**Kick-off: robotic lawn mower for small gardens**

We supply garden-centre chains that sell under their own names and reopen our price every year. They want a robotic mower for families with lawns of up to 500 m². It is a cheap product, so after safety, cost decides. Plan for 30,000 a year. Each chain wants its own look over the same works.

What it must do:

- Mow unattended inside a boundary wire, turn back from obstacles, and return to charge. Slopes go up to 25 %.
- Cut 180 mm wide, with a motor that takes 50 W and turns at 3,500 rpm. The owner sets the height by hand, at least from 25 to 55 mm, in steps of 10 mm or finer.
- Run for one hour on a charge. The battery is our 28 V class, 25.2 V nominal.
- Stay within 650 x 450 x 310 mm and 10 kg, for the carton and for one person to carry.
- Live outdoors all season, protected to IP24.

The charging station exists and won't change. It gives 32 V and 1.5 A through two sprung pins, 6 mm thick and 50 mm apart, level, 138 mm above the surface the mower stands on. They stand 40 mm clear of the station's front and press with 5 N each. The station guides the mower to within 5 mm sideways and 3 mm in height.

Safety follows IEC 60335-2-107. There is a stop button on top. The cutter must stand still within 2 s of a press, or of the mower being lifted at any side.

The owner must be able to change the cutting edges and the battery with a screwdriver, without opening the sealed electronics.

Choice of processes and suppliers is open. I want to see at the first review where the money goes, and which of these points you can't prove on paper.

**Design reasoning**

**What the lawn asks of wheels and battery**

I start with the lawn. At 0.38 m/s a 180 mm cut sweeps 0.18 x 0.38 x 3600 = 246 m² an hour. An hour's mowing and over two hours on the station allow three rounds in a ten-hour day, or 3 x 246 = 738 m². That is 1.5 times the lawn. Random straight runs need a surplus because they overlap, and twice the lawn would be better.

The slope sizes the drive. At the 10 kg limit, a 25 % slope pulls back with 24 N, and I allow 10 N for grass. On two 200 mm wheels that is 34 x 0.1 / 2 = 1.7 N m each. A bought 42 mm brushless gearmotor with 2.5 N m at 36 rpm covers it and gives the 0.38 m/s.

**Where the disc fits**

Two driven rear wheels steer by their difference in speed, and two casters carry the nose. Four driven wheels would need two more gearmotors and would scrub the turf in every turn. A single caster is cheaper, but it sweeps about 58 mm round its swivel. On the centre line, ahead of the 195 mm blade guard, it would have to stand 30 mm further forward than my pair, and the mower would rest on three points. Two casters, 200 mm apart, fit beside the guard.

The spindle stands 215 mm ahead of the axle. The chassis is a tub in glass-filled PP, closed by an ABS upper housing at 132 mm above the ground. The tub's floor is 42 mm up at the rear, where battery and gearmotors put weight on the drive wheels. It steps up to 96 mm over disc and casters.

The outer shell is a separate ASA moulding on four rubber posts. A structural shell with a separate bumper would tie each chain's look to the sealed works. The floating shell also feels a bump from any side: two magnets in it sit over Hall sensors, and a shift of 3.5 mm counts. The posts should need about 20 N for that, an estimate to be tested. The pins' 10 N must not trip it. The keypad's console and the knob's dial, which rise through the shell, have at least 5 mm of gap round them.

**The cutter**

A rigid bar is the cheap choice. A steel one, 180 x 20 x 2 mm, weighs 56 g and holds about 10 J at 3,500 rpm. Three swinging blades of 35 x 18 x 0.6 mm weigh about 2.4 g each and hold under 1 J apiece, and they fold back from a stone. Each pulls on its pivot with 0.0024 x 0.073 x 367² = 24 N. They are stainless 420, hardened and ground on both long edges, so the motor can run either way.

The disc is moulded in glass-filled PA6. It is dished, so that the clamping screws' heads hang no lower than the blades. The bought motor drives it directly, at 0.12 N m rated and 0.28 peak.

**Setting the height**

I could raise the chassis on its wheels, but then two sealed drives and two casters must move together. Moving only the motor is simpler. It stands in a moulded cup that slides 40 mm through a well in the floor, on two 8 mm rods. One rod carries a long sleeve with two bushes; the other runs in a slot, so an error in the rods' distance can't jam the cup.

An acetal cam under the knob has a helical ramp that rises 40 mm in 300°, and two followers on the cup straddle it. The cam's axis lies 30 mm behind the spindle. The ramp therefore lifts within about 1 mm of the spindle's line and doesn't tip the carriage. The carriage weighs about 0.9 kg, so its 9 N turn the knob back with 9 x 48 / 2π = 69 N mm. The ramp slopes about 14°, too near the friction angle of plastics to hold by itself. A sprung ball in nine dimples adds about 0.2 N m, and gives 5 mm steps.

**Drive wheels and casters**

A wheel straight on the gearbox shaft would save an axle, but a 100 N knock at the tread, 48 mm out, would put 4.8 N m into the gearbox's own bearings. I give each wheel a 12 mm stainless axle in two sealed 6001 bearings, 13 mm apart. The outer one then takes 100 x 28 / 13 = 215 N. A sideways knock at the ground is worse, with 100 x 100 / 13 = 770 N, but still within its static rating of over 2 kN. The bearing seats in the moulded PBT housing are bored in one chucking, because draft would spoil their fit and line. A cross pin passes on torque alone. The wheel is ASA, moulded over a sintered steel hub with two flats, and its EPDM tread has 32 lugs, 8 mm high.

Each caster stem is one bent 8 mm stainless rod that is also the wheel's axle. The same knock from below, on the 20 mm trail, gives 2 N m, about 95 MPa at its 3 mm pin hole. From ahead it acts 65 mm below the hole and gives 6.5 N m, about 300 MPa, so the rod must be cold-drawn, and hard bumps are to be tested. The stem turns and slides in two bushes, so it drops 12 mm when the nose is lifted and takes a magnet off its sensor. Either caster alone stops the blade once it has dropped 7 mm for 0.3 s. If both had to drop, a lift at one side would leave the blade to the controller. Without the delay, in which the mower rolls 0.38 x 0.3 = 0.11 m, every hollow would stop it.

**Water, wires and charge**

A 3 mm silicone cord seals the halves, a rubber bellows closes the well, O-rings seal knob and sockets, and a membrane lets out the air that the bellows moves. The battery lies outside this sealed room, in a recess behind its own lid. Its seven 18650 cells of 3.0 Ah give 7 x 3.6 x 3.0 = 76 Wh. Cells of 2.0 Ah would give 50 Wh, and the blade motor alone takes that in an hour at full load.

The charging contacts stand in the nose, 32 mm behind its tip. The stop button presses two normally closed switches in series, one under each end. They clear a latch that brakes all three motors without the controller. To stop the blade, transistors short its motor's windings.

The looms that pass the cutting unit are held along the wall or in combs under the roof, clear of the carriage. The blade motor's leads have a loop for the 40 mm of travel.

**Making and building it**

At 30,000 a year I mould the plastic and rubber pieces, except for the die-cut foil and foams, and stamp the flat metal ones. The two halves of the caster wheels are equal, and so are those of the battery case, so one mould serves each pair. Even so there are 27 moulds, and that is where the tooling money goes.

The tub takes bellows, wheel drives, casters and boards first. The upper housing is built up on its own with keypad, cam and carriage, and the rods, pressed in last, hold the carriage captive. Its leads let it stand 150 mm up while they are plugged in. Then come the rim screws, wheels, the finished shell, hub, guard and disc, and last the battery. For service the shell comes off with four screws from below and three plugs.

**Check against the memo**

The model doesn't yet have one thing that this list asks for before release: a lift sensor at the tail. It may also need larger cells for the hour's run.

- Size: met, 577 x 400 x 274 of 650 x 450 x 310 mm. Mass: to be weighed; a similar mower has 8.8 kg.
- Cut: met, 2 x (68 + 22) = 180 mm wide and 20 to 60 mm high in steps of 5 mm, where 25 to 55 in steps of 10 would do, with a motor that takes 50 W at 3,500 rpm.
- Wire, obstacles and return to charge: two coils in the nose sense the wire, and the shell feels a bump; to be tested.
- Slope: torque met, 1.7 of 2.5 N m. Grip on wet grass is to be tested.
- 500 m²: to be tested in real gardens. At full load, charging leaves time for three rounds in a ten-hour day, and so 738 m². That is 1.5 times the lawn, not twice, so some of the grass will wait for the next day.
- One hour's run: not yet shown. The sum comes out only with new cells, charged to their full 7 x 4.2 = 29.4 V; the real draw is to be tested. At full load the blade motor takes 50 Wh. Up the steepest slope the wheels draw 2 x 0.8 A x 1.7 / 2.5 x 24 V = 26 W, and downhill next to nothing, so about 13 Wh in the hour. With 6 Wh for the electronics that makes 50 + 13 + 6 = 69 of 76 Wh. The 7 Wh left are a small reserve, which the cells will lose as they age. From then on the hour is missed at full load. Unless the measured draw proves low enough for aged cells, the pack needs cells of more than 3.0 Ah before release. Cells of 3.0 Ah cost more than those of 2.0 Ah, and charge for over two hours.
- Station: met in reach and width. The pins need 32 of their 40 mm, and find contacts 16 mm wide in openings of 22 mm. Height is met too: with the 3 mm of error the pins lie between 132 and 144 mm, and the contacts reach from 131 to 145 mm. That their push doesn't count as a bump is to be tested.
- IP24, a whole season outdoors and the safety standard: to be tested.
- Cutter still in 2 s: missed for a lift of the tail alone. After a press I expect about one second, to be tested. Lifting the nose or one side is caught in hardware, since either caster alone clears the blade's latch, and takes about 0.3 + 1 = 1.3 s. The delay is to be tested over hollows, but must stay well under 1 s, since the disc needs the other second to stop. If only the tail is lifted, both casters stay down, and the stop depends on the tilt sensor and the controller. That is the weakest point of the safety case. Before release, a sensor at the tail must clear the latch too, whether the hand lifts the shell or the chassis's handle. The drive wheels are screwed fast and can't drop as the casters do, so I still have to work out what this sensor feels and where it sits.
- Blades and battery by screwdriver: met, with three blade screws and six lid screws.
- Own look: met, since the shell and its trims are separate from the works.
- Cost: not costed, so I can't yet show where the money goes. Before the first review I must get prices for moulds, motors, cells and boards, and add them up per mower at 30,000 a year.

One more trade-off: the blades end 105 mm inside the skirt. That keeps feet away from them, but leaves an uncut strip along walls.

design.py (build123d, millimetres) builds the pieces and their assembly, and ends with product, the parts list, where each made piece names the folder of its shop programs. Its other words: bodies: what moves as one, the first standing still; joins: how the copies of a body hold; joints: a tree, each at 0 in the pose drawn; stops: copies that meet at the end of a range; followers: pushed along until they touch; rolls: how it runs on the floor; springs: their two ends; cables: drawn only; order: each copy with the way it comes from, and how far; show: about six seconds of the product at work; along: threaded on before the wire is fixed; pushed: stays until it is moved on; yearly: how many are made in a year; spec: the ratings, loads, sizes and flows of such a product; drives: what moves each axis. Part 1 of 4:

FILE: design.py
"""Robotic lawn mower, 28 V, 180 mm cut. x forward, y to the left, z up; the origin is on the ground under the rear axle."""
import functools
import math

from build123d import *


def polar(radius, degrees, centre=(0, 0)):
    return (centre[0] + radius * math.cos(math.radians(degrees)), centre[1] + radius * math.sin(math.radians(degrees)))


def sides(*spots):
    """Each spot (x, y, ...) on the right and on the left."""
    return [(x, way * y, *rest) for x, y, *rest in spots for way in (-1, 1)]


def whole(half):
    """The closed outline from its left half, listed from tail to nose."""
    return [*[(x, -y, *r) for x, y, *r in half], *[p for p in half[::-1] if p[1]]]


def oblong(x0, x1, y0, y1, radius=0):
    return [(x0, y0, radius), (x1, y0, radius), (x1, y1, radius), (x0, y1, radius)]


# ---------------------------------------------------------------- sizes
TUB_WALL, WALL, THIN, RIB, DRAFT = 3.5, 3, 2.5, 1.6, 1.5  # moulded walls, rib tips and draft
ROUND, THIN_ROUND, ROOT = 1.5, 1.2, 0.7  # inside corners between walls, between thin walls, and at the roots of ribs and bosses
SEAM = 0.4  # gap between outer pieces
FOOT = 50  # the sculpted bodies stand on this level, and are cut off at SHELL_EDGE
SHELL_EDGE, SKIRT_EDGE = 77, 24
BEAD_H, BEAD_OUT = 5, 1.2  # the lip along the shell's lower edge

# Dome: x, then (y, z) of the crown, the shoulder, the cheek and the waist
DOME = [(-76, (35, 185), (66, 183), (82, 175), (88, 150)),
        (-70, (40, 229), (76, 226), (96, 210), (103, 160)),
        (-59, (45, 248), (86, 243), (109, 222), (118, 165)),
        (-25, (50, 252), (92, 248), (120, 228), (135, 170)),
        (30, (55, 253), (100, 248), (135, 228), (155, 175)),
        (100, (55, 253), (106, 247), (148, 226), (170, 172)),
        (165, (55, 241), (110, 237), (154, 218), (171, 158)),
        (230, (55, 219), (114, 220), (154, 204), (169, 140)),
        (290, (55, 199), (116, 204), (152, 191), (165, 125)),
        (338, (52, 191), (110, 186), (148, 168), (161, 112)),
        (360, (48, 178), (102, 170), (139, 156), (152, 104)),
        (371, (44, 153), (94, 150), (126, 138), (136, 95)),
        (383, (38, 108), (80, 106), (105, 98), (112, 78))]
# Flank, from the nose backward: foot (x, y), top of the upright band, outer edge of the ledge, a point of the ledge inside the dome
FLANK = [((424, 0), (419, 0, 97), (406, 0, 121), (352, 0, 143)),
         ((422, 60), (417, 60, 97), (404, 58, 120), (352, 45, 142)),
         ((416, 118), (412, 116, 98), (400, 112, 116), (350, 82, 140)),
         ((407, 142), (403, 140, 99), (395, 137, 113), (347, 98, 138)),
         ((388, 157), (385, 154, 100), (376, 149, 116), (340, 107, 138)),
         ((356, 180), (354, 177, 101), (346, 166, 120), (324, 117, 141)),
         ((338, 191), (336, 188, 101), (326, 175, 123), (308, 122, 144)),
         ((312, 191), (312, 188, 107), (305, 175, 127), (290, 124, 147)),
         ((250, 193), (250, 189, 121), (250, 175, 140), (245, 126, 162)),
         ((180, 194), (180, 190, 136), (180, 175, 155), (180, 130, 178)),
         ((145, 193), (145, 188, 141), (145, 173, 168), (145, 130, 186)),
         ((100, 189), (100, 184, 142), (100, 168, 186), (100, 130, 200))]
# Fender, from the tail forward: the crease round the arch (x, z), the crest, and a point of its inner face inside the deck
FENDER = [((-139, FOOT), (-144, 174, FOOT), (-112, 112, FOOT)),
          ((-136, 88), (-141, 174, 88), (-108, 112, 84)),
          ((-130, 126), (-135, 172, 132), (-102, 112, 118)),
          ((-117, 163), (-122, 166, 174), (-94, 112, 146)),
          ((-98, 199), (-111, 162, 209), (-84, 112, 166)),
          ((-85, 219), (-101, 160, 230), (-76, 112, 176)),
          ((-60, 224), (-68, 159, 237), (-55, 112, 183)),
          ((-15, 228), (-14, 158, 242), (-14, 112, 190)),
          ((35, 224), (42, 158, 237), (32, 112, 187)),
          ((70, 213), (84, 160, 226), (62, 112, 177)),
          ((89, 203), (110, 162, 213), (78, 112, 166)),
          ((104, 178), (126, 166, 186), (90, 112, 148)),
          ((126, 135), (146, 172, 142), (106, 112, 118)),
          ((143, 90), (162, 176, 94), (118, 112, 84)),
          ((151, FOOT), (170, 177, FOOT), (124, 112, FOOT))]
FENDER_SIDE, FENDER_LEAN, CREST_W = 197, 0.033, 11  # half width at SHELL_EDGE, its loss for each mm of height, width of the crest
ARCH = [(-119, 20), (-116, 75), (-113, 125), (-101, 166), (-80, 194), (-55, 203), (0, 206), (52, 200), (80, 184), (103, 155), (115, 120), (118, 75), (121, 20)]
# Tail, from the middle outward: y, x at the foot, then (x, z) of the wall's top and of the ledge's edge
TAIL = [(0, -154, (-151, 135), (-142, 165)), (60, -153, (-150, 135), (-141, 165)), (120, -149, (-145, 135), (-132, 166)),
        (158, -146, (-141, 133), (-124, 176)), (177, -143, (-136, 131), (-118, 178)), (186, -124, (-117, 126), (-103, 165))]
# Rear deck, from the middle outward: y, x of its back, z of its back edge and of its top
DECK = [(0, -124, 213, 226), (35, -124, 212, 225), (62, -122, 209, 219), (82, -119, 197, 205), (115, -117, 195, 205), (158, -111, 195, 207)]
# Brow over the nose, from the middle outward: y, x and z of its front edge
BROW = [(0, 382, 160), (45, 382, 160), (90, 382, 157), (118, 381, 153), (126, 380, 134), (131, 378, 108)]
BROW_RIBS, BROW_POCKET, BROW_Z = (72, 80), oblong(370, 379, -22, 22, 2), 158.5
NOSE_SEAT, NOSE_BACK, NOSE_WALL = 131, 383.6, 2
NOSE_PLAN = whole([(374, 104, 2), (388, 103, 3), (398, 55, 200), (400, 0, 300)])
NOSE_BAR = [(0, 162, 398), (45, 161, 397), (80, 156, 393), (112, 146, 386)]  # y, z of the top, x of the foot
NOSE_SCREWS, CONTACT_SCREWS, NOSE_HOLE_X = sides((388.5, 52)), sides((388, 25)), 390
PORT_W, PORT_TOP = 22, 147  # the openings for the station's pins
CONTACT_T, CONTACT_W, CONTACT_H, CONTACT_BACK, CONTACT_FACE, CONTACT_BEND = 0.5, 16, 14, 3.3, 6, 1.5
LEG_SEAM_Z = 123  # the groove across each fender's rear leg
TRIM = [(-158, 60), (158, 60), (151, 150, 6), (-151, 150, 6)]  # y, z
TRIM_GRIP = [(-60, 60), (60, 60), (54, 104, 10), (-54, 104, 10)]  # room for the hand at the handle
TRIM_TAB_X, TRIM_SCREWS = -128.5, [(way * 137, z) for way in (-1, 1) for z in (100, 124)]
TAB_W, TAB_FLANGE = 18, (3, 13)  # a flange on both edges of each tab: its depth at the tip, and the degrees by which it deepens
ELECTRODES, ELECTRODE_D, ELECTRODE_L, ELECTRODE_HEAD, ELECTRODE_Z = [(-80, -108), (-68, -108)], 3, 16, (6, 1.5), 207

# The tray in the dome that takes button, cover and hood; its floor is level as far as HOOD_REAR
TRAY_W, HOOD_LIFT = 92, 1  # half its width; the hood stands on its screws, with its rim clear of the floor
HOOD_EDGE = [(150, TRAY_W, 500), (280, 83, 16), (299, 62, 25), (303, 0, 300)]
TRAY = whole([(-32, 66, 4), (16, 66, 6), (30, TRAY_W, 14), *HOOD_EDGE])
TRAY_Z, TRAY_SLOPE, HOOD_REAR = 232, 14, 114
TRAY_OPENINGS = [oblong(23, 103, -67, 67, 8), oblong(137, 256, -50, 50, 30)]  # for console and cam tower
GATE_BOSS = (122, 42, 252)
DRAIN_AT, DRAIN_D = (HOOD_EDGE[-1][0] - 9, 0), 10  # lets the rain out at the tray's lowest point, under the hood
SCOOP, SCOOP_DEPTH = whole([(290, 76, 0), (337, 76, 14), (342, 0, 300)]), 0.8
# Hood: x, z of the channel, z of the rails. Cover: x, z of its top
HOOD = [(100, 260, 267), (135, 258, 265), (172, 251, 259), (212, 242, 249), (246, 235, 236), (272, 225, 224), (285, 218, 215), (296, 203, 199), (312, 180, 176)]
HOOD_SCREWS = sides((132, 64, 243, 260.5), (268, 55, 205, 223))  # x, y, seat, end of the cored hole
COVER = [(10, 250), (22, 251), (30, 253), (38, 262), (46, 264), (70, 266), (95, 267), (120, 267)]
COVER_FRONT, COVER_RIM, COVER_LIP, COVER_OPEN = 112.5, 240, 264.1, 100
COVER_PLAN = whole([(18, 65, 6), (32, 91.4, 13), (COVER_FRONT, 91.4, 1)])
COVER_PANEL, PANEL_DEPTH, WINDOW_FRAME = oblong(10, 105, -57, 57, 4), 0.6, 3
HINGE_X, HINGE_Z, HINGE_Y, HINGE_EYE, HINGE_PIN = 106.5, 260.5, 70.6, 3.1, (3, 16)  # the pins are pushed in through the cover's sides
LUG_Y, LUG_T, LUG_BACK, EAR_Y, EAR_T = 68.5, 3.8, 98.5, 64.6, 2.6  # each lug of the hood stands between an ear and a knuckle of the cover
ARM_Y, ARM_T, ARM_L, ARM_DROP, ARM_STOP_Z = 73.8, 3.8, 25, (12, 6), 242  # the open cover's arms meet ribs in the tray; their depth under the pin at root and tip
RAIL_IN, RAIL_OUT = 67, 78
WINDOW, WINDOW_T, WINDOW_Z = oblong(42, 90, -46, 46, 2), 1.5, 263
BUTTON, BUTTON_PAD = oblong(-26, 15.5, -64, 64, 3), oblong(-18, 7, -51, 51, 2)
BUTTON_EDGE, BUTTON_TOP, BUTTON_WALL, BUTTON_TRAVEL = 252, 258, 2, 4
BUTTON_X, BUTTON_GUIDE_Y, BUTTON_POST_D, BUTTON_GUIDE_Z = -5, 40, 7, 244
STOP_SWITCHES, STOP_SWITCH_D, STOP_SWITCH_L, PLUNGER_D, PLUNGER_H, PLUNGER_TRAVEL = sides((BUTTON_X, 54)), 10, 22, 5, 11, 5  # one under each end of the button
BUTTON_SPRING = dict(wire=0.7, outer=10, active_coils=4, free_length=16, fitted_length=BUTTON_TOP - BUTTON_WALL - BUTTON_GUIDE_Z)
KNOB_X, KNOB_D, KNOB_TOP, DIAL_D, DIAL_Z, DIAL_EDGE = 185, 70, 274, 88, 247, 238
KNOB_SCOOP, KNOB_SCOOP_R, KNOB_WAIST, KNOB_SCOOP_Z = 245, 27, 17, 251  # bearing of the first scoop, its radius, the knob's radius in it, its floor
KNOB_DISH, RECESS_D, RECESS_Z, RECESS_MARK = (24, 0.4), 98, 236, 0.5

SKIRT_PATH = [(118, 195), (175, 195, 900), (340, 192, 70), (411, 143, 45), (423, 72, 400), (426, 0, 500)]
SKIRT_BANDS, GROOVE_W, GROOVE_D, SKIRT_FLANGE = 7, 1.8, 0.8, 8
SKIRT_SCREWS = sides((180, 178, 122, 145.5), (300, 175, 100, 122), (403, 50, 94, 114.5))  # x, y, seat, end of the cored hole
END_PLATE = [(88, 27, 1), (144, 27, 1), (164, 39, 3), (164, 56, 3), (139, 76.5, 2), (115, 76.5, 1), (113, 79, 1), (107, 79, 1), (104, 51, 14), (88, 50, 1)]
PLATE_SCREWS, PLATE_RECESS = [(126, 70), (125, 39), (158, 47)], (8, 0.8)

# Drive wheel, about its own axis; z runs outward from the middle of the tread
WHEEL_D, TYRE_D, TYRE_W, TRACK = 200, 184, 36, 328
FACE_D, FACE_Z, HUB_D, HUB_Z = 172, 24, 54, 31
SPOKES, SPOKE_W, SPOKE_TURN, POCKET_R, POCKET_BEVEL, WEB_Z = 9, 13, -3, (31, 78), 6, 16
LUGS, LUG_FOOT, LUG_TIP, LUG_ROW = 32, 10, 5, 7
TREAD_STRETCH, TREAD_KEY_L, RIM_RIB = 0.021, 24, (1.8, 1.8, 22)  # the tread is stretched over nine keys, each crossed by a rib along the rim: wide, high, degrees
WHEEL_HUB_D, WHEEL_HUB_HEX, WHEEL_HUB_BORE, FLAT_PLAY = 17, (22, 3, 13), (10, 8.3), 0.1  # steel, moulded in: its hexagon, from and to; its bore and flats
CAP_DIMPLE = (3, 0.3)
CAP_T, CAP_HOOKS, HOOK_R, HOOK_W, HOOK_T, BARB, BARB_RAMP = 2, 3, 19, 6, 1.6, 0.6, 0.45
AXLE_Z = WHEEL_D / 2

# Everything from here on lies under the shell
RIM_Z, FLANGE_W, FLANGE_Z, SEAL_W, SEAL_OFF = 132, 7, 126.5, 3, 2.3
TUB_PLAN = whole([(-88, 106, 20), (235, 106, 60), (290, 119, 60), (361, 119, 26)])
TUB_LOW, TUB_HIGH, TUB_STEP = 42, 96, (72, 93)  # floor under the battery and over the disc, x of the slope between them
RIM_SCREWS = [(*spot, (0, -math.copysign(1, spot[1]))) for spot in sides((-46, 116.5), (55, 116.5), (135, 116.5), (215, 116.5), (322, 129.5))]
RIM_SCREWS += [(*spot, (1, 0)) for spot in sides((-98.5, 56))] + [(*spot, (-1, 0)) for spot in sides((369.5, 55))]  # x, y, way to the wall
POSTS, POST_D, POST_H, POST_PLATE = sides((-68, 123, 202), (296, 137, 185)), 15, 30, 1.5  # x, y, end of the cored hole in the shell
HANDLE = [(-84, -72), (-84, -58), (-120, -58, 6), (-120, 58, 6), (-84, 58), (-84, 72), (-136, 72, 18), (-136, -72, 18)]  # the rear rim screws stand against its legs, clear of the fingers
BAY, BAY_Z = oblong(-58, 22, -86, 86, 6), 73
LID, LID_RIB_Y, GASKET_T, GASKET_SQUEEZE = oblong(-77, 41, -102, 102, 8), 42, 3, 0.9
LID_SCREWS = sides((-70, LID_RIB_Y), (-18, 97), (34, LID_RIB_Y))
GASKET_BAND, FOIL_MARGIN = (1.5, 6), 3
SWITCH_AT, SWITCH_D, PLUG_AT, PLUG, PLUG_PITCH, PLUG_Z = (57, 70), 16, (-32, 66), oblong(-7, 7, -2.8, 2.8, 1), 4, (63, 72, 88)
SOCKET_SCREWS, SOCKET_SEAT, SOCKET_FLANGE = [(PLUG_AT[0], PLUG_AT[1] + y) for y in (-8, 8)], 84, 1.5
CLIPS, CLIP_Z, LOOM_D, LEAD_D, CHARGE_D = [(185, 92), (245, 92)], 120, 4, 3, 1.8  # forks that hold the nose board's loom along the wall
COMB_XS, LANES, LANE_Z = (150, 228), (84, 90, 96), 183  # combs under the roof pinch the leads that pass the cutting unit
CELLS, CELL_D, CELL_L, CELL_PITCH, PACK_Z, PACK, PACK_H, PACK_WALL = 7, 18.4, 65, 19, 58, oblong(-39.8, 39.8, -78, 78, 4), 12, 1.8
PACK_X, CELL_Y, STRIP_T, PAD, PAD_T = -18, -66, 0.3, oblong(-12.5, 12.5, -50, 50, 4), 4
CELL_LINK, CELL_TAB = oblong(-13.5, 13.5, -4, 4, 1), oblong(-6, 6, -4, 4, 1)
ROOF = [(-100, 168), (-60, 195), (232, 195), (375, 147)]  # x, z
CONSOLE, CONSOLE_Z, STEP, STEP_Z = oblong(29, 97, -60, 60, 8), 243, oblong(-38, 40, -18, 18, 6), 219
CAM_TOWER, TOWER_Z, COLLAR_Z = oblong(144, 250, -42, 42, 24), 224, 232
DISPLAY, DISPLAY_T, KEY_X, KEY_YS, FOIL_T = oblong(50, 88, -34, 34), 5.2, 40, (-36, -18, 0, 18, 36), 0.18
LEAD_SOCKETS, LEAD_HOLE, LEAD_OUT = [(-35, -80, 195), (335, 30, 166), (-35, 80, 195)], 10, (12, 7)  # for the rain, charge and stop leads; reach and height of a plug's outlet
PANEL_RING = 1.5  # cord of the O-rings under sockets and switch
VENT_AT, VENT_HOLE = (0, 70), 8  # lets out the air that the bellows moves
BUMP_MAGNETS, MAGNET = [(-5, 0, 221.5), (318, 0, 171)], (6, 6)  # x, y, lower face. Every magnet, the casters' too, has its north pole up, as all sensors face up
PCB = 1.6
MAIN_BOARD, MAIN_Z, MAIN_SCREWS = oblong(-56, 122, -86, 86, 3), 128, [*sides((-48, 66), (-36, 22), (48, 48), (105, 78)), (105, 0)]
NOSE_BOARD, NOSE_BOARD_AT, NOSE_BOARD_SCREWS = oblong(-18, 18, -70, 70, 2), (315, 0, 109), sides((0, 40))
KEY_BOARD, KEY_Z, KEY_SCREWS = oblong(33.5, 92.5, -55.5, 55.5, 5), 231.7, sides((42, 48), (84, 48))
HALL_BOARD, HALL_PIN, HALL_SENSOR, HALL_SOCKET, NOSE_SOCKET, KEY_SOCKET = oblong(-15, 17, -8, 8, 1), (7, 5), (12.5, 2), (-10, 0), (-10, 22), (63, 0)
SOCKETS = {"right phases": (-46, -44), "right halls": (-46, -18), "left halls": (-46, 18), "left phases": (-46, 44), "battery": (-24, 76), "switch": (30, 76), "charger": (76, 76),
           "blade phases": (102, -60), "blade halls": (102, -36), "right lift": (102, -14), "front bump": (102, 14), "left lift": (102, 32), "nose": (102, 54),
           "keypad": (50, -78), "rear bump": (20, -78), "rain": (-8, -78), "stop": (-24, -78)}  # on the main board
BATTERY_PITCH, CHARGER_PITCH = 5, 3  # JST NV and Molex Micro-Fit: neither fits the VH sockets of motors and main switch

# Wheel drive, along its axis from the gearbox's face
DRIVE_Y, GEARBOX_D, GEARBOX_L, GEARMOTOR_L, GEAR_PILOT, GEAR_PCD = 116, 42, 50, 97, 25, 35
MOTOR_SHAFT_D, GEAR_SHAFT_L, DRIVE_PIN_Z = 8, 16, 8
PLATE_T, DRIVE_FLANGE, DRIVE_SCREWS = 2, oblong(-35, 35, -26, 26, 8), sides((-27, 17), (27, 17))
AXLE_D, COLLAR_D, COLLAR_FROM, AXLE_END = 12, 17, 5, 75.5
AXLE_SEAT_D, AXLE_FLATS = [size - FLAT_PLAY for size in WHEEL_HUB_BORE]
AXLE_SOCKET, AXLE_SLOT = (MOTOR_SHAFT_D + 0.2, GEAR_SHAFT_L + 0.5), (3.1, DRIVE_PIN_Z + 2.5)  # width and z of the floor
BEARING_D, BEARING_W, BEARING_ZS, AXLE_SEAL_D, AXLE_SEAL_Z, HOUSING_END = 28, 8, (16, 29), 30, 39.5, 47
SEAT_FIT, SEAT_STOCK, RING_RECESS = 0.08, 0.4, (2.4, 1.55)  # the bored seats' interference and what the mould leaves on them; width and depth for an O-ring
WHEEL_AT = TRACK / 2 - DRIVE_Y
WHEEL_SEAT = (WHEEL_AT, WHEEL_AT + WEB_Z - 0.5)  # shorter than the hub, so that the nut clamps the hub against the shoulder
CLIP_GROOVE = (11.5, 1.1)  # DIN 471 for a 12 shaft

# Cutting unit, at its highest; z above the ground
SPINDLE_X, CUT_D, CUT_Z, LIFT, KNOB_TURN, SETTINGS = 215, 180, 60, 40, 300, 9
CUP_D, CUP_BOTTOM, CUP_TOP, MOTOR_Z, MOTOR_D, MOTOR_L, MOTOR_PCD, MOTOR_PILOT, SPINDLE_L = 76, 82, 157.5, 92, 52, 58, 36, 16, 23
WELL_D, WELL_Z, CUFF_Z, CUFF_R, CUFF_GRIP, BELLOWS_T, TIE_W = 112, 111, 104, 34.8, 0.15, 1.3, 4.8  # the bellows hangs over the rim of the well, and is tied outside it
ROD_Y, ROD_D, ROD_Z, ROD_L, ROD_PRESS, ROD_FUNNEL = 69, 8, 87, 110, 11, 3  # pressed so deep into the upper housing; funnels lead them into a hole and a slot in the tub
SLEEVE_Z, FORK_Z, FORK_PLAY = (142, 184), 165, 1  # a sleeve with two bushes runs on the right rod; a slot on the left one only keeps the cup from turning
BUSH_D, BUSH_L, BUSH_FLANGE, BUSH_STOCK = 10, 9, (15, 1), 0.3  # the bushes' H7 seats are cored so much smaller, and reamed
BRACKET_SCREWS, BRACKET_Z, FOLLOWER_D, FOLLOWER_Z = sides((16, 45)), 168, 7, 210.2
RAMP_T, RAMP_PLAY, RAMP_SPAN = 3, 0.4, (-KNOB_TURN - 12, 20)  # the ramp is a flange between two followers; its first and last bearing
CAM_D, DRUM_D, CAM_Z, CAM_SHAFT, CAM_SOCKET, STEM_D, STEM_FLATS = 70, 50, (161, 219), 15, (236, 248), 10.4, 8.4
CAM_FLOOR, STEM_RING = 3.5, (4.5, 1.5)  # O-ring under the knob's stem
CAM_LEAD = LIFT * 360 / KNOB_TURN
FOLLOWER_REACH = FOLLOWER_D / 2 * math.hypot(1, CAM_LEAD / (math.pi * (DRUM_D + 4)))  # from its middle straight down to the ramp
KNOB_POST_R, KNOB_POST_D, KNOB_POST_TOP = 36.5, 9, 242.5  # a wall under the dial meets this post at both ends of the turn
DETENT_R, DETENT_AT, BALL_D, DIMPLE, DETENT_BOSS = 18.5, 150, 6, 0.9, (11, 236.5)
DETENT_SPRING = dict(wire=0.7, outer=5.6, active_coils=6, free_length=15, fitted_length=11)
BALL_Z = CAM_Z[1] + BALL_D / 2 - DIMPLE
DETENT_SEAT = BALL_Z + 2.15  # where the spring's bore meets the ball
DETENT_TOP = DETENT_SEAT + DETENT_SPRING["fitted_length"]
GUARD_D, GUARD_EDGE, GUARD_SCREWS, COMB = 195, 52, [polar(32, a) for a in (0, 90, 180, 270)], range(-36, 37, 9)
HUB_FLATS, HUB_Z_SPAN, HUB_SPIGOT, HUB_PCD, SET_SCREW_Z = 28, (68, 81), (11, 2), 20, 75
DISC_D, DISC_RIM_Z, PIVOT_R, PAD_Z, WASHER_D, WASHER_T = 154, 62, 68, 61, 30, 1.5
BLADES, BLADE_L, BLADE_W, BLADE_T, BLADE_HOLE, BLADE_BEVEL, BLADE_LAND = 3, 35, 18, 0.6, 6.2, 15, 0.1
BLADE_TIP = CUT_D / 2 - PIVOT_R

# Casters
CASTERS, CASTER_D, CASTER_W, CASTER_HUB, TRAIL, DROP = sides((340, 100)), 76, 38, 52, 20, 12
STEM_ROD, STEM_BEND, STEM_KNEE, STEM_OUT, STEM_PIN_Z, CASTER_TOWER = 8, 12, 88, 40, 103, (107.1, 130)
STEM_TOP = CASTER_TOWER[1] + BUSH_FLANGE[1] + DROP
TOWER_CAP = (123, STEM_TOP + 6.8, 1.2)  # rim, ceiling and wall of the rubber cap that seals each tower
STEM_END, WHEEL_BUSH_L = -CASTER_HUB / 2 - 4.3, 4.5
# Hall boards hang from the upper housing, each with one sensor on its magnet's axis: x, y, z of the seat, end of the cored hole
HALL_SEATS = [(at[0] - HALL_SENSOR[0], at[1] + HALL_SENSOR[1], z, z + 8.7) for at, z in zip([*BUMP_MAGNETS, *CASTERS], (210, 159.5, 155, 155))]
POD, POD_Z = oblong(319, 349, 84, 134, 7), 161.5  # the roof is raised over each caster's board
BIG, MID, SMALL = 4.2, 3.5, 2.9  # thread-forming screws


# ---------------------------------------------------------------- modelling helpers
ADD, CUT, KEEP = Mode.ADD, Mode.SUBTRACT, Mode.INTERSECT
INSIDE, OUTSIDE = -1, 1
FAR = 600


def lean(height, degrees=DRAFT):
    return abs(height) * math.tan(math.radians(degrees))


def box(x0, x1, y0, y1, z0, z1):
    return Solid.make_box(x1 - x0, y1 - y0, z1 - z0, Plane((x0, y0, z0)))


def turned(profile, at=(0, 0)):
    """A profile of (radius, z), or (radius, z, corner radius), turned about the upright through at."""
    section = Plane.XZ * outline(profile) if any(len(corner) > 2 for corner in profile) else Wire.make_polygon([(r, 0, z) for r, z in profile])
    return Solid.revolve(Face(section), 360, Axis.Z).moved(Location((*at[:2], 0)))


def peg(at, d, z0, z1, draft=0.0):
    """A round body, d across at z0, that widens by the draft toward z1."""
    return turned([(0, z0), (d / 2, z0), (d / 2 + math.copysign(lean(z1 - z0, draft), draft), z1), (0, z1)], at)


def cored(at, screw, z0, z1):
    """The cored hole for a thread-forming screw, from its mouth at z0."""
    way, r = math.copysign(1, z1 - z0), 0.4 * screw
    return turned([(0, z0 - way), (r + 0.4, z0 - way), (r + 0.4, z0), (r + 0.05, z0 + 0.6 * way), (r + 0.05 - lean(z1 - z0, 0.6), z1), (0, z1)], at)


def outline(corners, z=0.0, grow=0.0):
    """A closed wire through corners (x, y, radius), listed anticlockwise, grown outward on all sides."""
    spots, edges, ends = [Vector(c[0], c[1], z) for c in corners], [], []
    for k, c in enumerate(corners):
        before, after = (spots[k] - spots[k - 1]).normalized(), (spots[(k + 1) % len(spots)] - spots[k]).normalized()
        turn = math.atan2(before.cross(after).Z, before.dot(after))
        out = (before + after).cross(Vector(0, 0, 1)).normalized()
        spot = spots[k] + out * (grow / math.cos(turn / 2))
        radius = max(c[2] + math.copysign(1, turn) * grow, 0.3) if len(c) > 2 and c[2] else 0
        reach = radius * math.tan(abs(turn) / 2)
        ends.append((spot - before * reach, spot - out * math.copysign(radius * (1 / math.cos(turn / 2) - 1), turn), spot + after * reach, radius))
    for k, (start, middle, end, radius) in enumerate(ends):
        edges.append(Edge.make_line(ends[k - 1][2], start))
        if radius:
            edges.append(Edge.make_three_point_arc(start, middle, end))
    return Wire(edges)


def stack(corners, *levels):
    """A drafted body on one outline, through levels (z, grow)."""
    return Solid.make_loft([outline(corners, z, grow) for z, grow in levels], ruled=True)


def prism(corners, z0, z1, draft=0.0, grow=0.0):
    """The outline at z0 carried to z1, widening by the draft."""
    if not draft:
        return Solid.extrude(Face(outline(corners, z0, grow)), (0, 0, z1 - z0))
    return stack(corners, (z0, grow), (z1, grow + math.copysign(lean(z1 - z0, draft), draft)))


def across(corners, y0, y1):
    """A side profile of corners (x, z, radius) carried from y0 to y1."""
    return prism(corners, -y1, -y0).moved(Location(Plane.XZ))


def rib(a, b, z0, z1, tip=RIB):
    """A rib from a to b, tip thick at its free edge z0 and thicker toward its root z1."""
    way = (Vector(*b[:2]) - Vector(*a[:2])).normalized()
    side = Vector(-way.Y, way.X) * (tip / 2)
    return prism([tuple(p)[:2] for p in (Vector(*a[:2]) - side, Vector(*b[:2]) - side, Vector(*b[:2]) + side, Vector(*a[:2]) + side)], z0, z1, 0.6)


def chimney(at, foot, seat, screw, wall=THIN):
    """A hollow stand whose top a screw draws against a boss: its body, and the room for screw and driver."""
    return peg(at, 2 * screw + 1 + 2 * wall, seat, foot, 1), [peg(at, 2 * screw + 1, seat - wall, foot - 5, 1), peg(at, screw + 0.4, seat + 1, seat - wall - 1)]


def boss(at, screw, seat, root):
    return peg(at, 2 * screw + 0.2, seat, root, 0.6)


def along(origin, way, x_dir=None):
    """The place whose z axis runs from origin along way."""
    return Location(Plane(origin, x_dir=x_dir, z_dir=way))


def flatted(d, flats, z0, z1):
    """A round with two flats, drafted so that it widens toward z1."""
    return peg((0, 0), d, z0, z1, 0.7) & prism(oblong(-d, d, -flats / 2, flats / 2), z0, z1, 0.7)


def flipped(shape):
    return shape.mirror(Plane.XZ)


def creases(shape, way, least=25):
    """The edges at which the skin of shape folds by more than least degrees: way is INSIDE or OUTSIDE."""
    beside, found = {}, ShapeList()
    for face in shape.faces():
        for edge in face.edges():
            beside.setdefault(edge, []).append((face, edge))
    for pair in beside.values():
        if len(pair) == 2:
            (one, edge), (two, _) = pair
            a, b = one.normal_at(edge @ 0.5), two.normal_at(edge @ 0.5)
            if a.get_angle(b) > least and way * a.cross(b).dot(edge % 0.5) > 0:
                found.append(edge)
    return found


def on_level(edges, *levels):
    """Those of the edges that lie on one of the levels."""
    return [edge for edge in edges if any(all(abs((edge @ t).Z - z) < 0.01 for t in (0, 0.3, 0.6)) for z in levels)]


def faired(rows):
    """Halves the steps between the rows of a control net, as a cubic B-spline does."""
    out = [rows[0]]
    for k in range(1, len(rows)):
        out.append([(a + b) / 2 for a, b in zip(rows[k - 1], rows[k])])
        out.append([(a + b * 6 + c) / 8 for a, b, c in zip(*rows[k - 1:k + 2])] if k < len(rows) - 1 else rows[k])
    return out


def inset(rows, wall):
    """The net moved inward by wall, each point of the end rows within the plane of its row."""
    out = []
    for k, row in enumerate(rows):
        ways = [(b - a).normalized() for a, b in zip(rows[max(k - 1, 0)], rows[min(k + 1, len(rows) - 1)])]
        facing = sum((a.cross(b) for a, b in zip(row, row[1:] + row[:1])), Vector()).normalized()
        sense, moved = math.copysign(1, facing.dot(sum(ways, Vector()))), []
        for j, (spot, way) in enumerate(zip(row, ways)):
            one, two = (way.cross(side).normalized() * sense for side in (spot - row[j - 1], row[(j + 1) % len(row)] - spot))
            step = (one + two) * (wall / max(1 + one.dot(two), 0.5))
            moved.append(spot + step - way * (step.dot(facing) / way.dot(facing) if k in (0, len(rows) - 1) else 0))
        out.append(moved)
    return out


def curve(points):
    return Edge.make_bspline(points, [0] * 3 + list(range(len(points) - 2)) + [len(points) - 3] * 3, 3)


def sculpted(net, blends=None, wall=0.0):
    """A smooth solid on a control net of closed rows of (x, y, z), whose corners are character lines; with wall, the room inside it.
    blends: how far each corner is rounded; with none, the row is one curve on a straight foot."""
    rows = faired([[Vector(p) for p in row] for row in net])
    rows = inset(rows, wall) if wall else rows
    lines = [list(line) for line in zip(*rows)]
    if blends:
        toward = lambda line, other, blend: [a + (b - a) * min(blend / (b - a).length, 0.46) for a, b in zip(line, other)]
        corners = []
        for j, line in enumerate(lines):
            blend = max(blends[j] - 0.35 * wall, 1)
            start, end = toward(line, lines[j - 1], blend), toward(line, lines[(j + 1) % len(lines)], blend)
            corners.append([start, [(a + b * 2 + c) / 4 for a, b, c in zip(start, line, end)], end] if blends[j] else [line])
    else:
        corners = [faired(faired(lines))]
    faces = [Face.make_surface_from_curves(curve(corners[j - 1][-1]), curve(corner[0])) for j, corner in enumerate(corners)]
    faces += [Shell.make_loft([Wire([curve(line)]) for line in corner]).face() for corner in corners if len(corner) > 1]
    edges = Shell(faces).edges()
    for k in (0, -1):
        ends = [line[k] for corner in corners for line in corner]
        rim = [e for e in edges if all(min((Vector(v) - p).length for p in ends) < 1e-4 for v in e.vertices())]
        faces.append(Face(Wire.combine(rim, 1e-4)[0]))
    return Solid(Shell(faces)).fix()


def round_nose(half):
    """Rows that run from the middle to the left, completed by their images on the right."""
    return [*[[(x, -y, z) for x, y, z in row] for row in half[:0:-1]], *half]


def arched(x, half):
    """The row across x from its left half, listed as (y, z) from the middle outward."""
    return [*[(x, -y, z) for y, z in half[::-1]], *[(x, y, z) for y, z in half]]


# ---------------------------------------------------------------- the skin: each body, or with wall the room inside it
@functools.cache
def dome(wall=0.0):
    return sculpted([arched(x, [*half, (half[-1][0] + 7, FOOT - 4)]) for x, *half in DOME], None, wall)


def flank(wall):
    rows = [[(*foot, FOOT), band, ledge, inner, (*inner[:2], FOOT)] for foot, band, ledge, inner in FLANK]
    return sculpted(round_nose(rows), (0, 3, 3, 0, 0), wall)


def fender(wall):
    side = lambda x, z: (x, FENDER_SIDE - FENDER_LEAN * (z - SHELL_EDGE), z)
    low = lambda x, z: (0.3 * x, FOOT + 0.3 * (z - FOOT))
    rows = [[side(*low(*crease)), side(*crease), crest, (crest[0], crest[1] - CREST_W, crest[2]), inner, (low(*crease)[0], inner[1], low(*crease)[1])] for crease, crest, inner in FENDER]
    return sculpted(rows, (0, 3, 4, 4, 0, 0), wall)


def tail(wall):
    rows = [[(x, y, FOOT + 2), (top[0], y, top[1]), (edge[0], y, edge[1]), (-88, y, edge[1] + 10), (-88, y, FOOT + 2)] for y, x, top, edge in TAIL]
    return sculpted(round_nose(rows), (0, 30, 4, 0, 0), wall)


def deck(wall):
    rows = [[(x - 5, y, FOOT + 4), (x, y, 172), (x + 16, y, edge), (-72, y, top), (40, y, top + 2), (40, y, FOOT + 4)] for y, x, edge, top in DECK]
    return sculpted(round_nose(rows), (0, 20, 20, 20, 0, 0), wall)


def brow(wall):
    rows = [[(x + 3, y, 85), (x, y, z), (x - 50, y, z + 2), (x - 50, y, 85)] for y, x, z in BROW]
    return sculpted(round_nose(rows), (0, 1.5, 0, 0), wall)


def arches():
    """The openings for both wheels."""
    rim = curve([(x, 138, z) for x, z in ARCH])
    left = Solid.extrude(Face(Wire([rim, Edge.make_line(rim @ 1, rim @ 0)])), (0, 160, 0))
    return [left, flipped(left)]


def tray_floor(x):
    return TRAY_Z - lean(max(x - HOOD_REAR, 0), TRAY_SLOPE)


def over_tray(lift=0.0):
    """All that lies above the tray's floor."""
    return across([(-60, TRAY_Z + lift), (HOOD_REAR, TRAY_Z + lift), (330, tray_floor(330) + lift), (330, 300), (-60, 300)], -120, 120)


def tray(wall):
    with BuildPart() as room:
        add(prism(TRAY, 170, 290, 1, wall - 1) & over_tray(-wall))
        fillet(creases(room.part, OUTSIDE).filter_by_position(Axis.Z, 0, TRAY_Z + 1), ROUND + wall / 2)
    return room.part


@functools.cache
def skin(wall=0.0):
    left = fender(wall)
    with BuildPart() as body:
        for swell in (dome(wall), deck(wall), brow(wall), flank(wall), tail(wall), left, flipped(left)):
            add(swell)
        add(prism(NOSE_PLAN, NOSE_SEAT - wall, 90, 3, -wall))
        if not wall:
            fillet([edge for edge in creases(body.part, INSIDE, 30) if max((edge @ 0).Z, (edge @ 1).Z) > 2 * FOOT], ROUND)
        add(tray(wall), mode=CUT)
        if wall:
            fillet([edge for edge in creases(body.part, OUTSIDE) if abs((edge @ 0.5).Y) < TRAY_W + 2 * wall and TRAY[0][0] - 2 * wall < (edge @ 0.5).X < HOOD_EDGE[-1][0] + wall and (edge @ 0.5).Z > 2 * FOOT], THIN_ROUND)
    return body.part


@functools.cache
def hood_body(wall=0.0):
    rows = [arched(x, [(RAIL_IN - 17, low), (RAIL_IN, high), (RAIL_OUT, high), (104, high - 42), (104, 120)]) for x, low, high in HOOD]
    return sculpted(rows, (0, 0, 6, 6, 8, 8, 6, 6, 0, 0), wall)


@functools.cache
def cover_body(wall=0.0):
    rows = [arched(x, [(RAIL_OUT - 2, top), (104, top - 40), (104, 190)]) for x, top in COVER]
    return sculpted(rows, (0, 0, 9, 9, 0, 0), wall)


def nose_bar(wall=0.0):
    rows = [[(foot + 1, y, NOSE_SEAT - 12), (foot - 2, y, (NOSE_SEAT + z) / 2), (min(388, foot - 4), y, z), (340, y, z + 1), (340, y, NOSE_SEAT - 12)] for y, z, foot in NOSE_BAR]
    return sculpted(round_nose(rows), (0, 8, 3, 0, 0), wall) & prism(oblong(345, 420, -101, 101), NOSE_SEAT - 5, 180, -3, -wall)


def from_behind(corners, x1, grow=0.0):
    """An outline of (y, z) carried forward from behind the tail."""
    return prism(corners, -260, x1, grow=grow).moved(Location(Plane.YZ))


def leg_seams():
    left = box(-150, -105, FENDER_SIDE - FENDER_LEAN * (LEG_SEAM_Z - SHELL_EDGE) - GROOVE_D, 260, LEG_SEAM_Z - 1, LEG_SEAM_Z + 1)
    return [left, flipped(left)]


def ports():
    return [prism([(y - PORT_W / 2 - 1, NOSE_SEAT - 2), (y + PORT_W / 2 + 1, NOSE_SEAT - 2), (y + PORT_W / 2, PORT_TOP, 2), (y - PORT_W / 2, PORT_TOP, 2)], 385, 470).moved(Location(Plane.YZ)) for _, y in CONTACT_SCREWS]


def cover_notch():
    """The cover's front is open, so that it swings past the console and the hood's lugs."""
    half = HINGE_Y + 0.5
    return prism([(-half - 15, COVER_RIM - 3), (half + 15, COVER_RIM - 3), (half + 0.05, HINGE_Z - 5), (half - 0.4, COVER_LIP), (0.4 - half, COVER_LIP), (-half - 0.05, HINGE_Z - 5)], HINGE_X + 1, 200).moved(Location(Plane.YZ))


def hinge_bores(d, y0, y1):
    return [peg((0, 0), d, y0, y1).moved(along((HINGE_X, 0, HINGE_Z), (0, way, 0))) for way in (-1, 1)]


def lip_room(y1):
    """Where the cover's front lip swings past the left lug."""
    neck, floor = HINGE_X + 1.7, HINGE_Z - 7.8
    return across([(neck, floor), (HOOD_REAR + 0.3, floor), (HOOD_REAR + 0.3, HINGE_Z - 2), (HINGE_X + HINGE_EYE, HINGE_Z - 2), (neck, HINGE_Z - 4.5)], LUG_Y - LUG_T / 2 - 0.5, y1)


def arm_blade(z0):
    """The flanks of the cover's left arm, carried down to z0."""
    return rib((HINGE_X - 30, ARM_Y), (HINGE_X + ARM_L, ARM_Y), z0, COVER_LIP + 3, ARM_T - 2 * lean(HINGE_Z - ARM_DROP[0] - z0, 0.6))


def arm_slot():
    """The left arm's way through the hood's rear wall."""
    half = ARM_T / 2 + 0.6
    return prism(oblong(HOOD_REAR - 2, HOOD_REAR + 5, ARM_Y - half, ARM_Y + half), HINGE_Z + 2.2, TRAY_Z - 2, 2.5)


def arm_stop():
    """The left rib in the tray, whose end lies against the open cover's arm."""
    cos, sin = polar(1, COVER_OPEN)
    (x0, z0), (x1, z1) = [(HINGE_X + x * cos - drop * sin, HINGE_Z - x * sin - drop * cos) for x, drop in zip((0, ARM_L), ARM_DROP)]
    face = lambda z: x0 + (x1 - x0) * (z - z0) / (z1 - z0)
    side = [(face(TRAY_Z) - 24, TRAY_Z - 1), (face(TRAY_Z - 1), TRAY_Z - 1), (face(ARM_STOP_Z), ARM_STOP_Z), (face(ARM_STOP_Z) - 6, ARM_STOP_Z)]
    return across(side, ARM_Y - 5, ARM_Y + 5) & rib((60, ARM_Y), (HINGE_X, ARM_Y), ARM_STOP_Z, TRAY_Z - 1, 2.2)


def trim_tabs():
    """Two channels, open to the front, that hang from the tail."""
    (y, z), (tip, slope), x, inner, outer = TRIM_SCREWS[2], TAB_FLANGE, TRIM_TAB_X, TAB_W / 2 - 0.7, TAB_W / 2 + 0.7
    side = across([(x - 5, z - 8), (x + tip, z - 8), (x + tip + lean(200 - z, slope), 200), (x - 5, 200)], 100, 160)
    plan = [(x - 1, y - outer), (x + 40, y - outer), (x + 40, y - inner), (x + 1, y - inner, 1.8), (x + 1, y + inner, 1.8), (x + 40, y + inner), (x + 40, y + outer), (x - 1, y + outer)]
    left = side & prism(plan, z - 8, 200, 0.6)
    return [left, flipped(left)]


# ---------------------------------------------------------------- the pieces that show
def make_shell():
    guides = sides((BUTTON_X, BUTTON_GUIDE_Y))
    post_top, magnets = RIM_Z + POST_H, list(zip(BUMP_MAGNETS, (TRAY_Z - WALL, 190)))
    stands = [chimney((x, y), tray_floor(x + 8) - 1, seat, MID) for x, y, seat, _ in HOOD_SCREWS]
    with BuildPart() as room:
        add(skin(WALL))
        add([*[peg(at, 10, post_top, at[2] + 25, 0.6) for at in POSTS],
             *[boss((x, y), BIG, seat, end + 18) for x, y, seat, end in SKIRT_SCREWS],
             *[boss(at, SMALL, NOSE_SEAT - 10, NOSE_SEAT) for at in CONTACT_SCREWS],
             *[peg(at, 7.5, ELECTRODE_Z - 11, ELECTRODE_Z + 15, 1) for at in ELECTRODES],
             *trim_tabs(), *[peg(at, 9.5, at[2], end + 2.5, 0.6) for at, end in magnets]], mode=CUT)
    with BuildPart() as shell:
        add(skin())
        add(flank(-BEAD_OUT) & box(ARCH[-1][0], FAR, -FAR, FAR, SHELL_EDGE - 5, SHELL_EDGE + BEAD_H))
        add(prism(SCOOP, 175, 215) - dome(SCOOP_DEPTH), mode=CUT)
        add(room.part, mode=CUT)
        add(box(-FAR, FAR, -FAR, FAR, 0, SHELL_EDGE), mode=CUT)
        add([*arches(), from_behind(TRIM, TRIM_TAB_X - 5)], mode=CUT)
        add([*[stand for stand, _ in stands],
             *[peg(at, BUTTON_POST_D + 4.6, BUTTON_GUIDE_Z, TRAY_Z - 1, 1) for at in guides],
             *[peg(at, 7, ELECTRODE_Z, ELECTRODE_Z - 4, 1) for at in ELECTRODES],
             *[rib((45, way * 84), (45, way * 93.5), COVER_RIM, TRAY_Z - 1) for way in (-1, 1)],  # the cover rests on these
             arm_stop(), flipped(arm_stop()),
             *[rib((364, way * y), (381, way * y), BROW_Z + 0.6, BROW_Z - 2, 2) for way in (-1, 1) for y in BROW_RIBS],
             peg(GATE_BOSS, 10, GATE_BOSS[2], tray_floor(GATE_BOSS[0] + 6) - 1, 1)])
        fillet(on_level(creases(shell.part, INSIDE), NOSE_SEAT - WALL), ROUND)
        bosses, corners = [*POSTS, *SKIRT_SCREWS, *HOOD_SCREWS, *BUMP_MAGNETS, *guides, GATE_BOSS], creases(shell.part, INSIDE, 45)
        roots = [edge for edge in corners if any(math.dist(tuple(edge @ 0.5)[:2], at[:2]) < 8 for at in bosses)]
        fillet(roots + [edge for edge in on_level(corners, TRAY_Z) if abs(abs((edge @ 0.5).Y) - ARM_Y) < 2], ROOT)
        add([*[prism(opening, 180, 245) for opening in TRAY_OPENINGS], *leg_seams(), prism(BROW_POCKET, BROW_Z, 170, 3),
             peg(DRAIN_AT, DRAIN_D, tray_floor(DRAIN_AT[0]) - 2 * WALL, tray_floor(DRAIN_AT[0]) + WALL),
             *[hollow for _, (hollow, _) in stands], peg(GATE_BOSS, 4, GATE_BOSS[2] - WALL, 215, 1),
             *[peg(at, BUTTON_POST_D + 0.7, BUTTON_GUIDE_Z + 1, TRAY_Z - 5, 0.6) for at in guides], *[peg(at, STOP_SWITCH_D + 0.2, TRAY_Z - 5, TRAY_Z + 1) for at in STOP_SWITCHES],
             *[turned([(0, post_top - 1), (2.5, post_top - 1), (2.5, post_top + 8), (2.2, post_top + 8), (1.8, end), (0, end)], (x, y)) for x, y, end in POSTS],
             *[cored((x, y), BIG, seat, end) for x, y, seat, end in SKIRT_SCREWS],
             *[cored(at, SMALL, NOSE_SEAT, NOSE_SEAT - 11) for at in CONTACT_SCREWS],
             *[peg(at, SMALL + 0.4, NOSE_SEAT - 5, NOSE_SEAT + 1) for at in NOSE_SCREWS], peg((NOSE_HOLE_X, 0), 10, NOSE_SEAT - 5, NOSE_SEAT + 1),
             *[peg(at, ELECTRODE_D - 0.09, ELECTRODE_Z - 12, ELECTRODE_Z + 1) for at in ELECTRODES],
             *[peg((0, 0), MID + 0.4, -3, 3).moved(along((TRIM_TAB_X, y, z), (1, 0, 0))) for y, z in TRIM_SCREWS],
             *[magnet_pocket(at, at[2], end) for at, end in magnets]], mode=CUT)
        add([hole for _, (_, hole) in stands], mode=CUT)
    return shell.part


def magnet_pocket(at, mouth, end):
    r, floor = MAGNET[0] / 2 + 0.05, mouth + MAGNET[1]
    return turned([(0, mouth - 1), (r + 0.08, mouth - 1), (r, floor), (2.5, floor), (2.5 - lean(end - floor, 0.7), end), (0, end)], at)


def make_hood():
    plan = lambda wall: prism(whole([(HOOD_REAR - 1.5, TRAY_W, 2 + 1.4 * wall), *HOOD_EDGE]), 170, 290, -0.6, -1 - wall)
    recess = lambda wall: turned([(0, RECESS_Z - wall), (RECESS_D / 2 + 2 + wall, RECESS_Z - wall), (RECESS_D / 2 + 21 + wall, 272), (0, 272)], (KNOB_X, 0))
    eye = [(LUG_BACK - 0.6, TRAY_Z), (HOOD_REAR + 1.5, TRAY_Z), (HOOD_REAR + 1.5, HINGE_Z - 7), (HINGE_X + HINGE_EYE + 0.05, HINGE_Z - 7),
           (HINGE_X + HINGE_EYE - 0.1, HINGE_Z + HINGE_EYE, HINGE_EYE - 0.2), (LUG_BACK, HINGE_Z + HINGE_EYE, HINGE_EYE)]
    lug = (across(eye, LUG_Y - 5, LUG_Y + 5) & rib((90, LUG_Y), (130, LUG_Y), HINGE_Z + 5, TRAY_Z - 1, LUG_T)) - lip_room(HINGE_Y + 5)
    marks = [rib(polar(RECESS_D / 2 + 1, a, (KNOB_X, 0)), polar(80, a, (KNOB_X, 0)), 275, RECESS_Z - 1, 0.8) for a in [180 + k * KNOB_TURN / (SETTINGS - 1) for k in range(-4, 5) if k]]
    with BuildPart() as room:
        add(hood_body(THIN))
        add(plan(THIN), mode=KEEP)
        fillet(creases(room.part, OUTSIDE, 10).filter_by_position(Axis.Z, tray_floor(330), FAR), THIN_ROUND)
        add(recess(THIN), mode=CUT)
        fillet([edge for edge in creases(room.part, OUTSIDE) if math.dist(tuple(edge @ 0.5)[:2], (KNOB_X, 0)) < RECESS_D / 2 + 21 and (edge @ 0.5).Z > TRAY_Z], THIN_ROUND)
        add([*[boss((x, y), MID, seat, end + 15) for x, y, seat, end in HOOD_SCREWS],
             *[rib((HOOD_REAR, math.copysign(LUG_Y - 1, y)), (x, y), seat + 1, end + 15) for x, y, seat, end in HOOD_SCREWS[:2]]], mode=CUT)  # webs from the lugs to the screws
    with BuildPart() as hood:
        add(hood_body())
        add(plan(0), mode=KEEP)
        add(recess(0) - [mark - recess(-RECESS_MARK) for mark in marks], mode=CUT)
        add(rib((KNOB_X - RECESS_D / 2 - 12, 0), (KNOB_X - RECESS_D / 2 - 2.5, 0), DIAL_Z + 1, RECESS_Z - 1, 1.2))  # the index that the dial is read by
        add(room.part, mode=CUT)
        add(over_tray(HOOD_LIFT), mode=KEEP)
        add([lug, flipped(lug)])
        add([peg((KNOB_X, 0), RECESS_D, RECESS_Z + 3, 222), *[cored((x, y), MID, seat, end) for x, y, seat, end in HOOD_SCREWS],
             *hinge_bores(HINGE_PIN[0] + 0.25, HINGE_Y - 5, HINGE_Y + 2), arm_slot(), flipped(arm_slot())], mode=CUT)
    return hood.part


def make_panel_cover():
    knuckle = prism(oblong(HINGE_X - 3.4, COVER_FRONT + 1, HINGE_Y + 0.6, 95), HINGE_Z - 3.6, 275, 1, -0.1)
    ear = rib((HINGE_X - 6, EAR_Y), (HINGE_X + 3.5, EAR_Y), HINGE_Z - 4, COVER_LIP + 0.7, EAR_T)
    side = [(HINGE_X - 28, COVER_LIP), (HINGE_X, HINGE_Z - ARM_DROP[0]), (HINGE_X + ARM_L + 1, HINGE_Z - ARM_DROP[1] + (ARM_DROP[0] - ARM_DROP[1]) / ARM_L), (HINGE_X + ARM_L + 1, HINGE_Z),
            (HINGE_X + 2, HINGE_Z + 2), (HINGE_X + 2, COVER_LIP + 2), (HINGE_X - 28, COVER_LIP + 2)]
    arm = across(side, ARM_Y - 5, ARM_Y + 5) & arm_blade(COVER_RIM)
    with BuildPart() as room:
        add(cover_body(THIN))
        add(prism(COVER_PLAN, COVER_RIM - 1, 290, -1, -THIN), mode=KEEP)
        add(prism(WINDOW, WINDOW_Z - 2, 275, 1, 2), mode=CUT)
        fillet([edge for edge in creases(room.part, OUTSIDE) if (edge @ 0.5).Z > WINDOW_Z - 1.9 and (edge @ 0.5).X < HINGE_X], ROOT)
        add([knuckle, flipped(knuckle), arm, flipped(arm)], mode=CUT)
    with BuildPart() as cover:
        add(cover_body())
        add(prism(COVER_PLAN, COVER_RIM, 290, -1), mode=KEEP)
        add(prism(COVER_PANEL, COVER_RIM, 275, 1) - cover_body(PANEL_DEPTH) - prism(WINDOW, 275, COVER_RIM, 1, WINDOW_FRAME), mode=CUT)
        add(room.part, mode=CUT)
        fillet(creases(cover.part, INSIDE).filter_by_position(Axis.X, 0, WINDOW[0][0] - 10), THIN_ROUND)
        add([cover_notch(), prism(WINDOW, WINDOW_Z, 275, 1, 0.2), prism(WINDOW, WINDOW_Z - 5, WINDOW_Z + 1, grow=-4)], mode=CUT)
        tip = arm & box(HINGE_X, FAR, 0, FAR, 0, HINGE_Z + 2)
        add([ear, flipped(ear), tip, flipped(tip)])
        add(hinge_bores(HINGE_PIN[0] - 0.03, EAR_Y - EAR_T, 100), mode=CUT)
        with BuildSketch(Plane.XZ):  # the front edge is bevelled to swing clear of the hood
            Polygon((HINGE_X - 1, 268.7), (COVER_FRONT + 2, 263.8), (COVER_FRONT + 2, 270), align=None)
        extrude(amount=100, both=True, mode=CUT)
    return cover.part


def make_window():
    with BuildPart() as window:
        add(prism(WINDOW, 0, WINDOW_T, -2))
    return window.part

def make_stop_button():
    rim, ceiling = TRAY_Z + BUTTON_TRAVEL, BUTTON_TOP - BUTTON_WALL
    level = lambda plan, z, inward, wall: outline([(x, y, r + wall / 2) for x, y, r in plan], z, -inward)
    cap = lambda wall: Solid.make_loft([level(BUTTON, rim - wall, wall, wall), level(BUTTON, BUTTON_EDGE - 0.6 * wall, wall + 0.3, wall), level(BUTTON_PAD, BUTTON_TOP - wall, 0.3 * wall, wall)], ruled=True)
    guides = sides((BUTTON_X, BUTTON_GUIDE_Y))
    with BuildPart() as button:
        add(cap(0))
        add(cap(BUTTON_WALL), mode=CUT)
        fillet(creases(button.part, INSIDE), THIN_ROUND)
        add([peg(at, BUTTON_POST_D, TRAY_Z - WALL, ceiling + 0.5, 0.8) for at in guides])
        add([cap(1) & rib(polar(4, a, at), polar(-4, a, at), TRAY_Z + PLUNGER_H, BUTTON_TOP, 1.3) for at in STOP_SWITCHES for a in (0, 90)])  # crosses that push the switches
        add([cored(at, SMALL, TRAY_Z - WALL, ceiling - 0.5) for at in guides], mode=CUT)
    return button.part


def make_height_knob():
    r, dial = KNOB_D / 2, DIAL_D / 2
    body = lambda w: turned([(0, DIAL_EDGE - w), (dial - w, DIAL_EDGE - w), (dial - 0.3 - w, DIAL_Z - 1.5 - 0.6 * w, w / 2), (dial - 2 - 0.6 * w, DIAL_Z - w, w / 2), (r + 1 - 0.6 * w, DIAL_Z - w, 1 + w / 4),
                             (r - 0.5 - w, DIAL_Z + 2 - 0.6 * w, w), (r - 4 - w, KNOB_TOP - 9 - 0.3 * w, 2 * w), (r - 11 - 0.4 * w, KNOB_TOP - 1.5 - w, 2 * w), (r - 20, KNOB_TOP - w, 2 * w), (0, KNOB_TOP - w)])
    scoop = lambda w: turned([(0, KNOB_SCOOP_Z - 3 - w), (KNOB_SCOOP_R - 9 + 0.3 * w, KNOB_SCOOP_Z - w, 2 * w), (KNOB_SCOOP_R - 3 + w, KNOB_SCOOP_Z + 3 - 0.6 * w, THIN_ROUND + w),
                              (KNOB_SCOOP_R + w, KNOB_TOP + 2), (0, KNOB_TOP + 2)])
    post = math.degrees(math.asin((KNOB_POST_D / 2 + 0.1) / KNOB_POST_R))
    with BuildPart() as room:
        add(body(2))
        with PolarLocations(KNOB_WAIST + KNOB_SCOOP_R, 3, KNOB_SCOOP):
            add(scoop(2) & box(-60, 60, -60, 60, DIAL_Z - 1, 300), mode=CUT)
        fillet(creases(room.part, OUTSIDE).filter_by_position(Axis.Z, DIAL_Z, KNOB_TOP), 1)
    with BuildPart() as knob:
        add(body(0))
        with PolarLocations(KNOB_WAIST + KNOB_SCOOP_R, 3, KNOB_SCOOP):
            add(scoop(0), mode=CUT)
        add(room.part, mode=CUT)
        top = KNOB_TOP - 1.5
        add(turned([(8.5, COLLAR_Z), (10.1, COLLAR_Z), (10.7, top), (7.9, top)]))  # bears on the housing's collar
        add([flatted(STEM_D - 0.1, STEM_FLATS - 0.1, CAM_SOCKET[0], CAM_SOCKET[1] + 1), peg((0, 0), STEM_D + 0.4, CAM_SOCKET[1] + 1, top, 0.7)])
        fillet(creases(knob.part, INSIDE).filter_by_position(Axis.Z, top - 1, top), ROOT)
        stop = turned([(KNOB_POST_R - 0.8, DIAL_EDGE + 0.5), (KNOB_POST_R + 0.8, DIAL_EDGE + 0.5), (KNOB_POST_R + 0.9, DIAL_Z - 1), (KNOB_POST_R - 0.9, DIAL_Z - 1)])
        add(stop & prism([polar(8, (360 - KNOB_TURN) / 2), *[polar(far, a) for a, far in ((post, 30), (post, 60), (360 - KNOB_TURN - post, 60), (360 - KNOB_TURN - post, 30))]], DIAL_EDGE, DIAL_Z, 0.8))
        add([cored((0, 0), BIG, CAM_SOCKET[0], KNOB_TOP - 2.4), peg((0, 0), KNOB_DISH[0], KNOB_TOP - KNOB_DISH[1], KNOB_TOP + 1, 30)], mode=CUT)
        with BuildSketch(Plane.XY.offset(DIAL_Z)):  # a tick for each 5 mm of cutting height
            with PolarLocations(dial - 5, SETTINGS, 180, -KNOB_TURN, endpoint=True):
                Rectangle(4.6, 1.2)
        extrude(amount=-0.4, mode=CUT)
    return knob.part


def skirt_outline(grow=0.0, z=0.0):
    return outline(whole(SKIRT_PATH), z, grow)


def skirt_thickness(z):
    return THIN + lean(z - SKIRT_EDGE, 1.05)


def make_skirt():
    back, side = SKIRT_PATH[0]
    pitch, under = (SHELL_EDGE - SKIRT_EDGE) / SKIRT_BANDS, SHELL_EDGE - THIN
    grooves = [(side - depth, SKIRT_EDGE + k * pitch + rise) for k in range(1, SKIRT_BANDS) for depth, rise in ((0, -GROOVE_W / 2), (GROOVE_D, 0), (0, GROOVE_W / 2))]
    stands = [chimney((x, y), under, seat, BIG, 2.2) for x, y, seat, _ in SKIRT_SCREWS]
    with BuildPart() as skirt:
        with BuildSketch(Plane.YZ.offset(back)):
            Polygon((side - THIN, SKIRT_EDGE), (side, SKIRT_EDGE), *grooves, (side, SHELL_EDGE), (side - SKIRT_FLANGE, SHELL_EDGE), (side - SKIRT_FLANGE, under), (side - skirt_thickness(under), under), align=None)
        sweep(path=Wire([e for e in skirt_outline().edges() if e.center().X > back + 1]))
        for x, y, *_ in SKIRT_SCREWS:
            out = (x + 14, y) if x > 380 else (x, y + math.copysign(13, y))
            with BuildSketch(Plane.XY.offset(under)):
                SlotCenterPoint(((x + out[0]) / 2, (y + out[1]) / 2), (x, y), 18)
                add(Face(skirt_outline(-4)), mode=KEEP)
            extrude(amount=THIN)
        add([stand for stand, _ in stands])
        for k in (0, 1):
            add([rooms[k] for _, rooms in stands], mode=CUT)
        with BuildSketch(Plane.XZ):
            with Locations(*PLATE_SCREWS):
                Circle(1.7)
            Polygon((back - 1, SKIRT_EDGE - 1), (END_PLATE[1][0] + 0.3, SKIRT_EDGE - 1), (END_PLATE[1][0], END_PLATE[1][1]), (back - 1, END_PLATE[1][1]), align=None)
        extrude(amount=FAR, both=True, mode=CUT)
    return skirt.part


def make_end_plate_right():
    """In the side view, with z outward from the skirt."""
    with BuildPart() as plate:
        add(stack(END_PLATE, (0, 0), (THIN - 0.7, -0.05), (THIN, -0.6)))
        with Locations(*[(x, z, THIN) for x, z in PLATE_SCREWS]):
            CounterBoreHole(1.7, PLATE_RECESS[0] / 2, PLATE_RECESS[1])
    return plate.part


def make_end_plate_left():
    with BuildPart() as plate:
        add(mirror(make_end_plate_right(), Plane.XZ, mode=Mode.PRIVATE))
    return plate.part


def make_nose_insert():
    with BuildPart() as room:
        add(nose_bar(NOSE_WALL))
        add([boss(at, SMALL, NOSE_SEAT - 8, 170) for at in NOSE_SCREWS], mode=CUT)
    with BuildPart() as insert:
        add(nose_bar())
        add(room.part, mode=CUT)
        add(box(NOSE_BACK, FAR, -FAR, FAR, NOSE_SEAT, FAR), mode=KEEP)
        add([*ports(), *[cored(at, SMALL, NOSE_SEAT, NOSE_SEAT + 20) for at in NOSE_SCREWS]], mode=CUT)
    return insert.part


def trim_tab_face(z):
    """Half the thickness of the shell's tabs for the rear trim."""
    return 1 + lean(z - TRIM_SCREWS[0][1] + 8, 0.6)
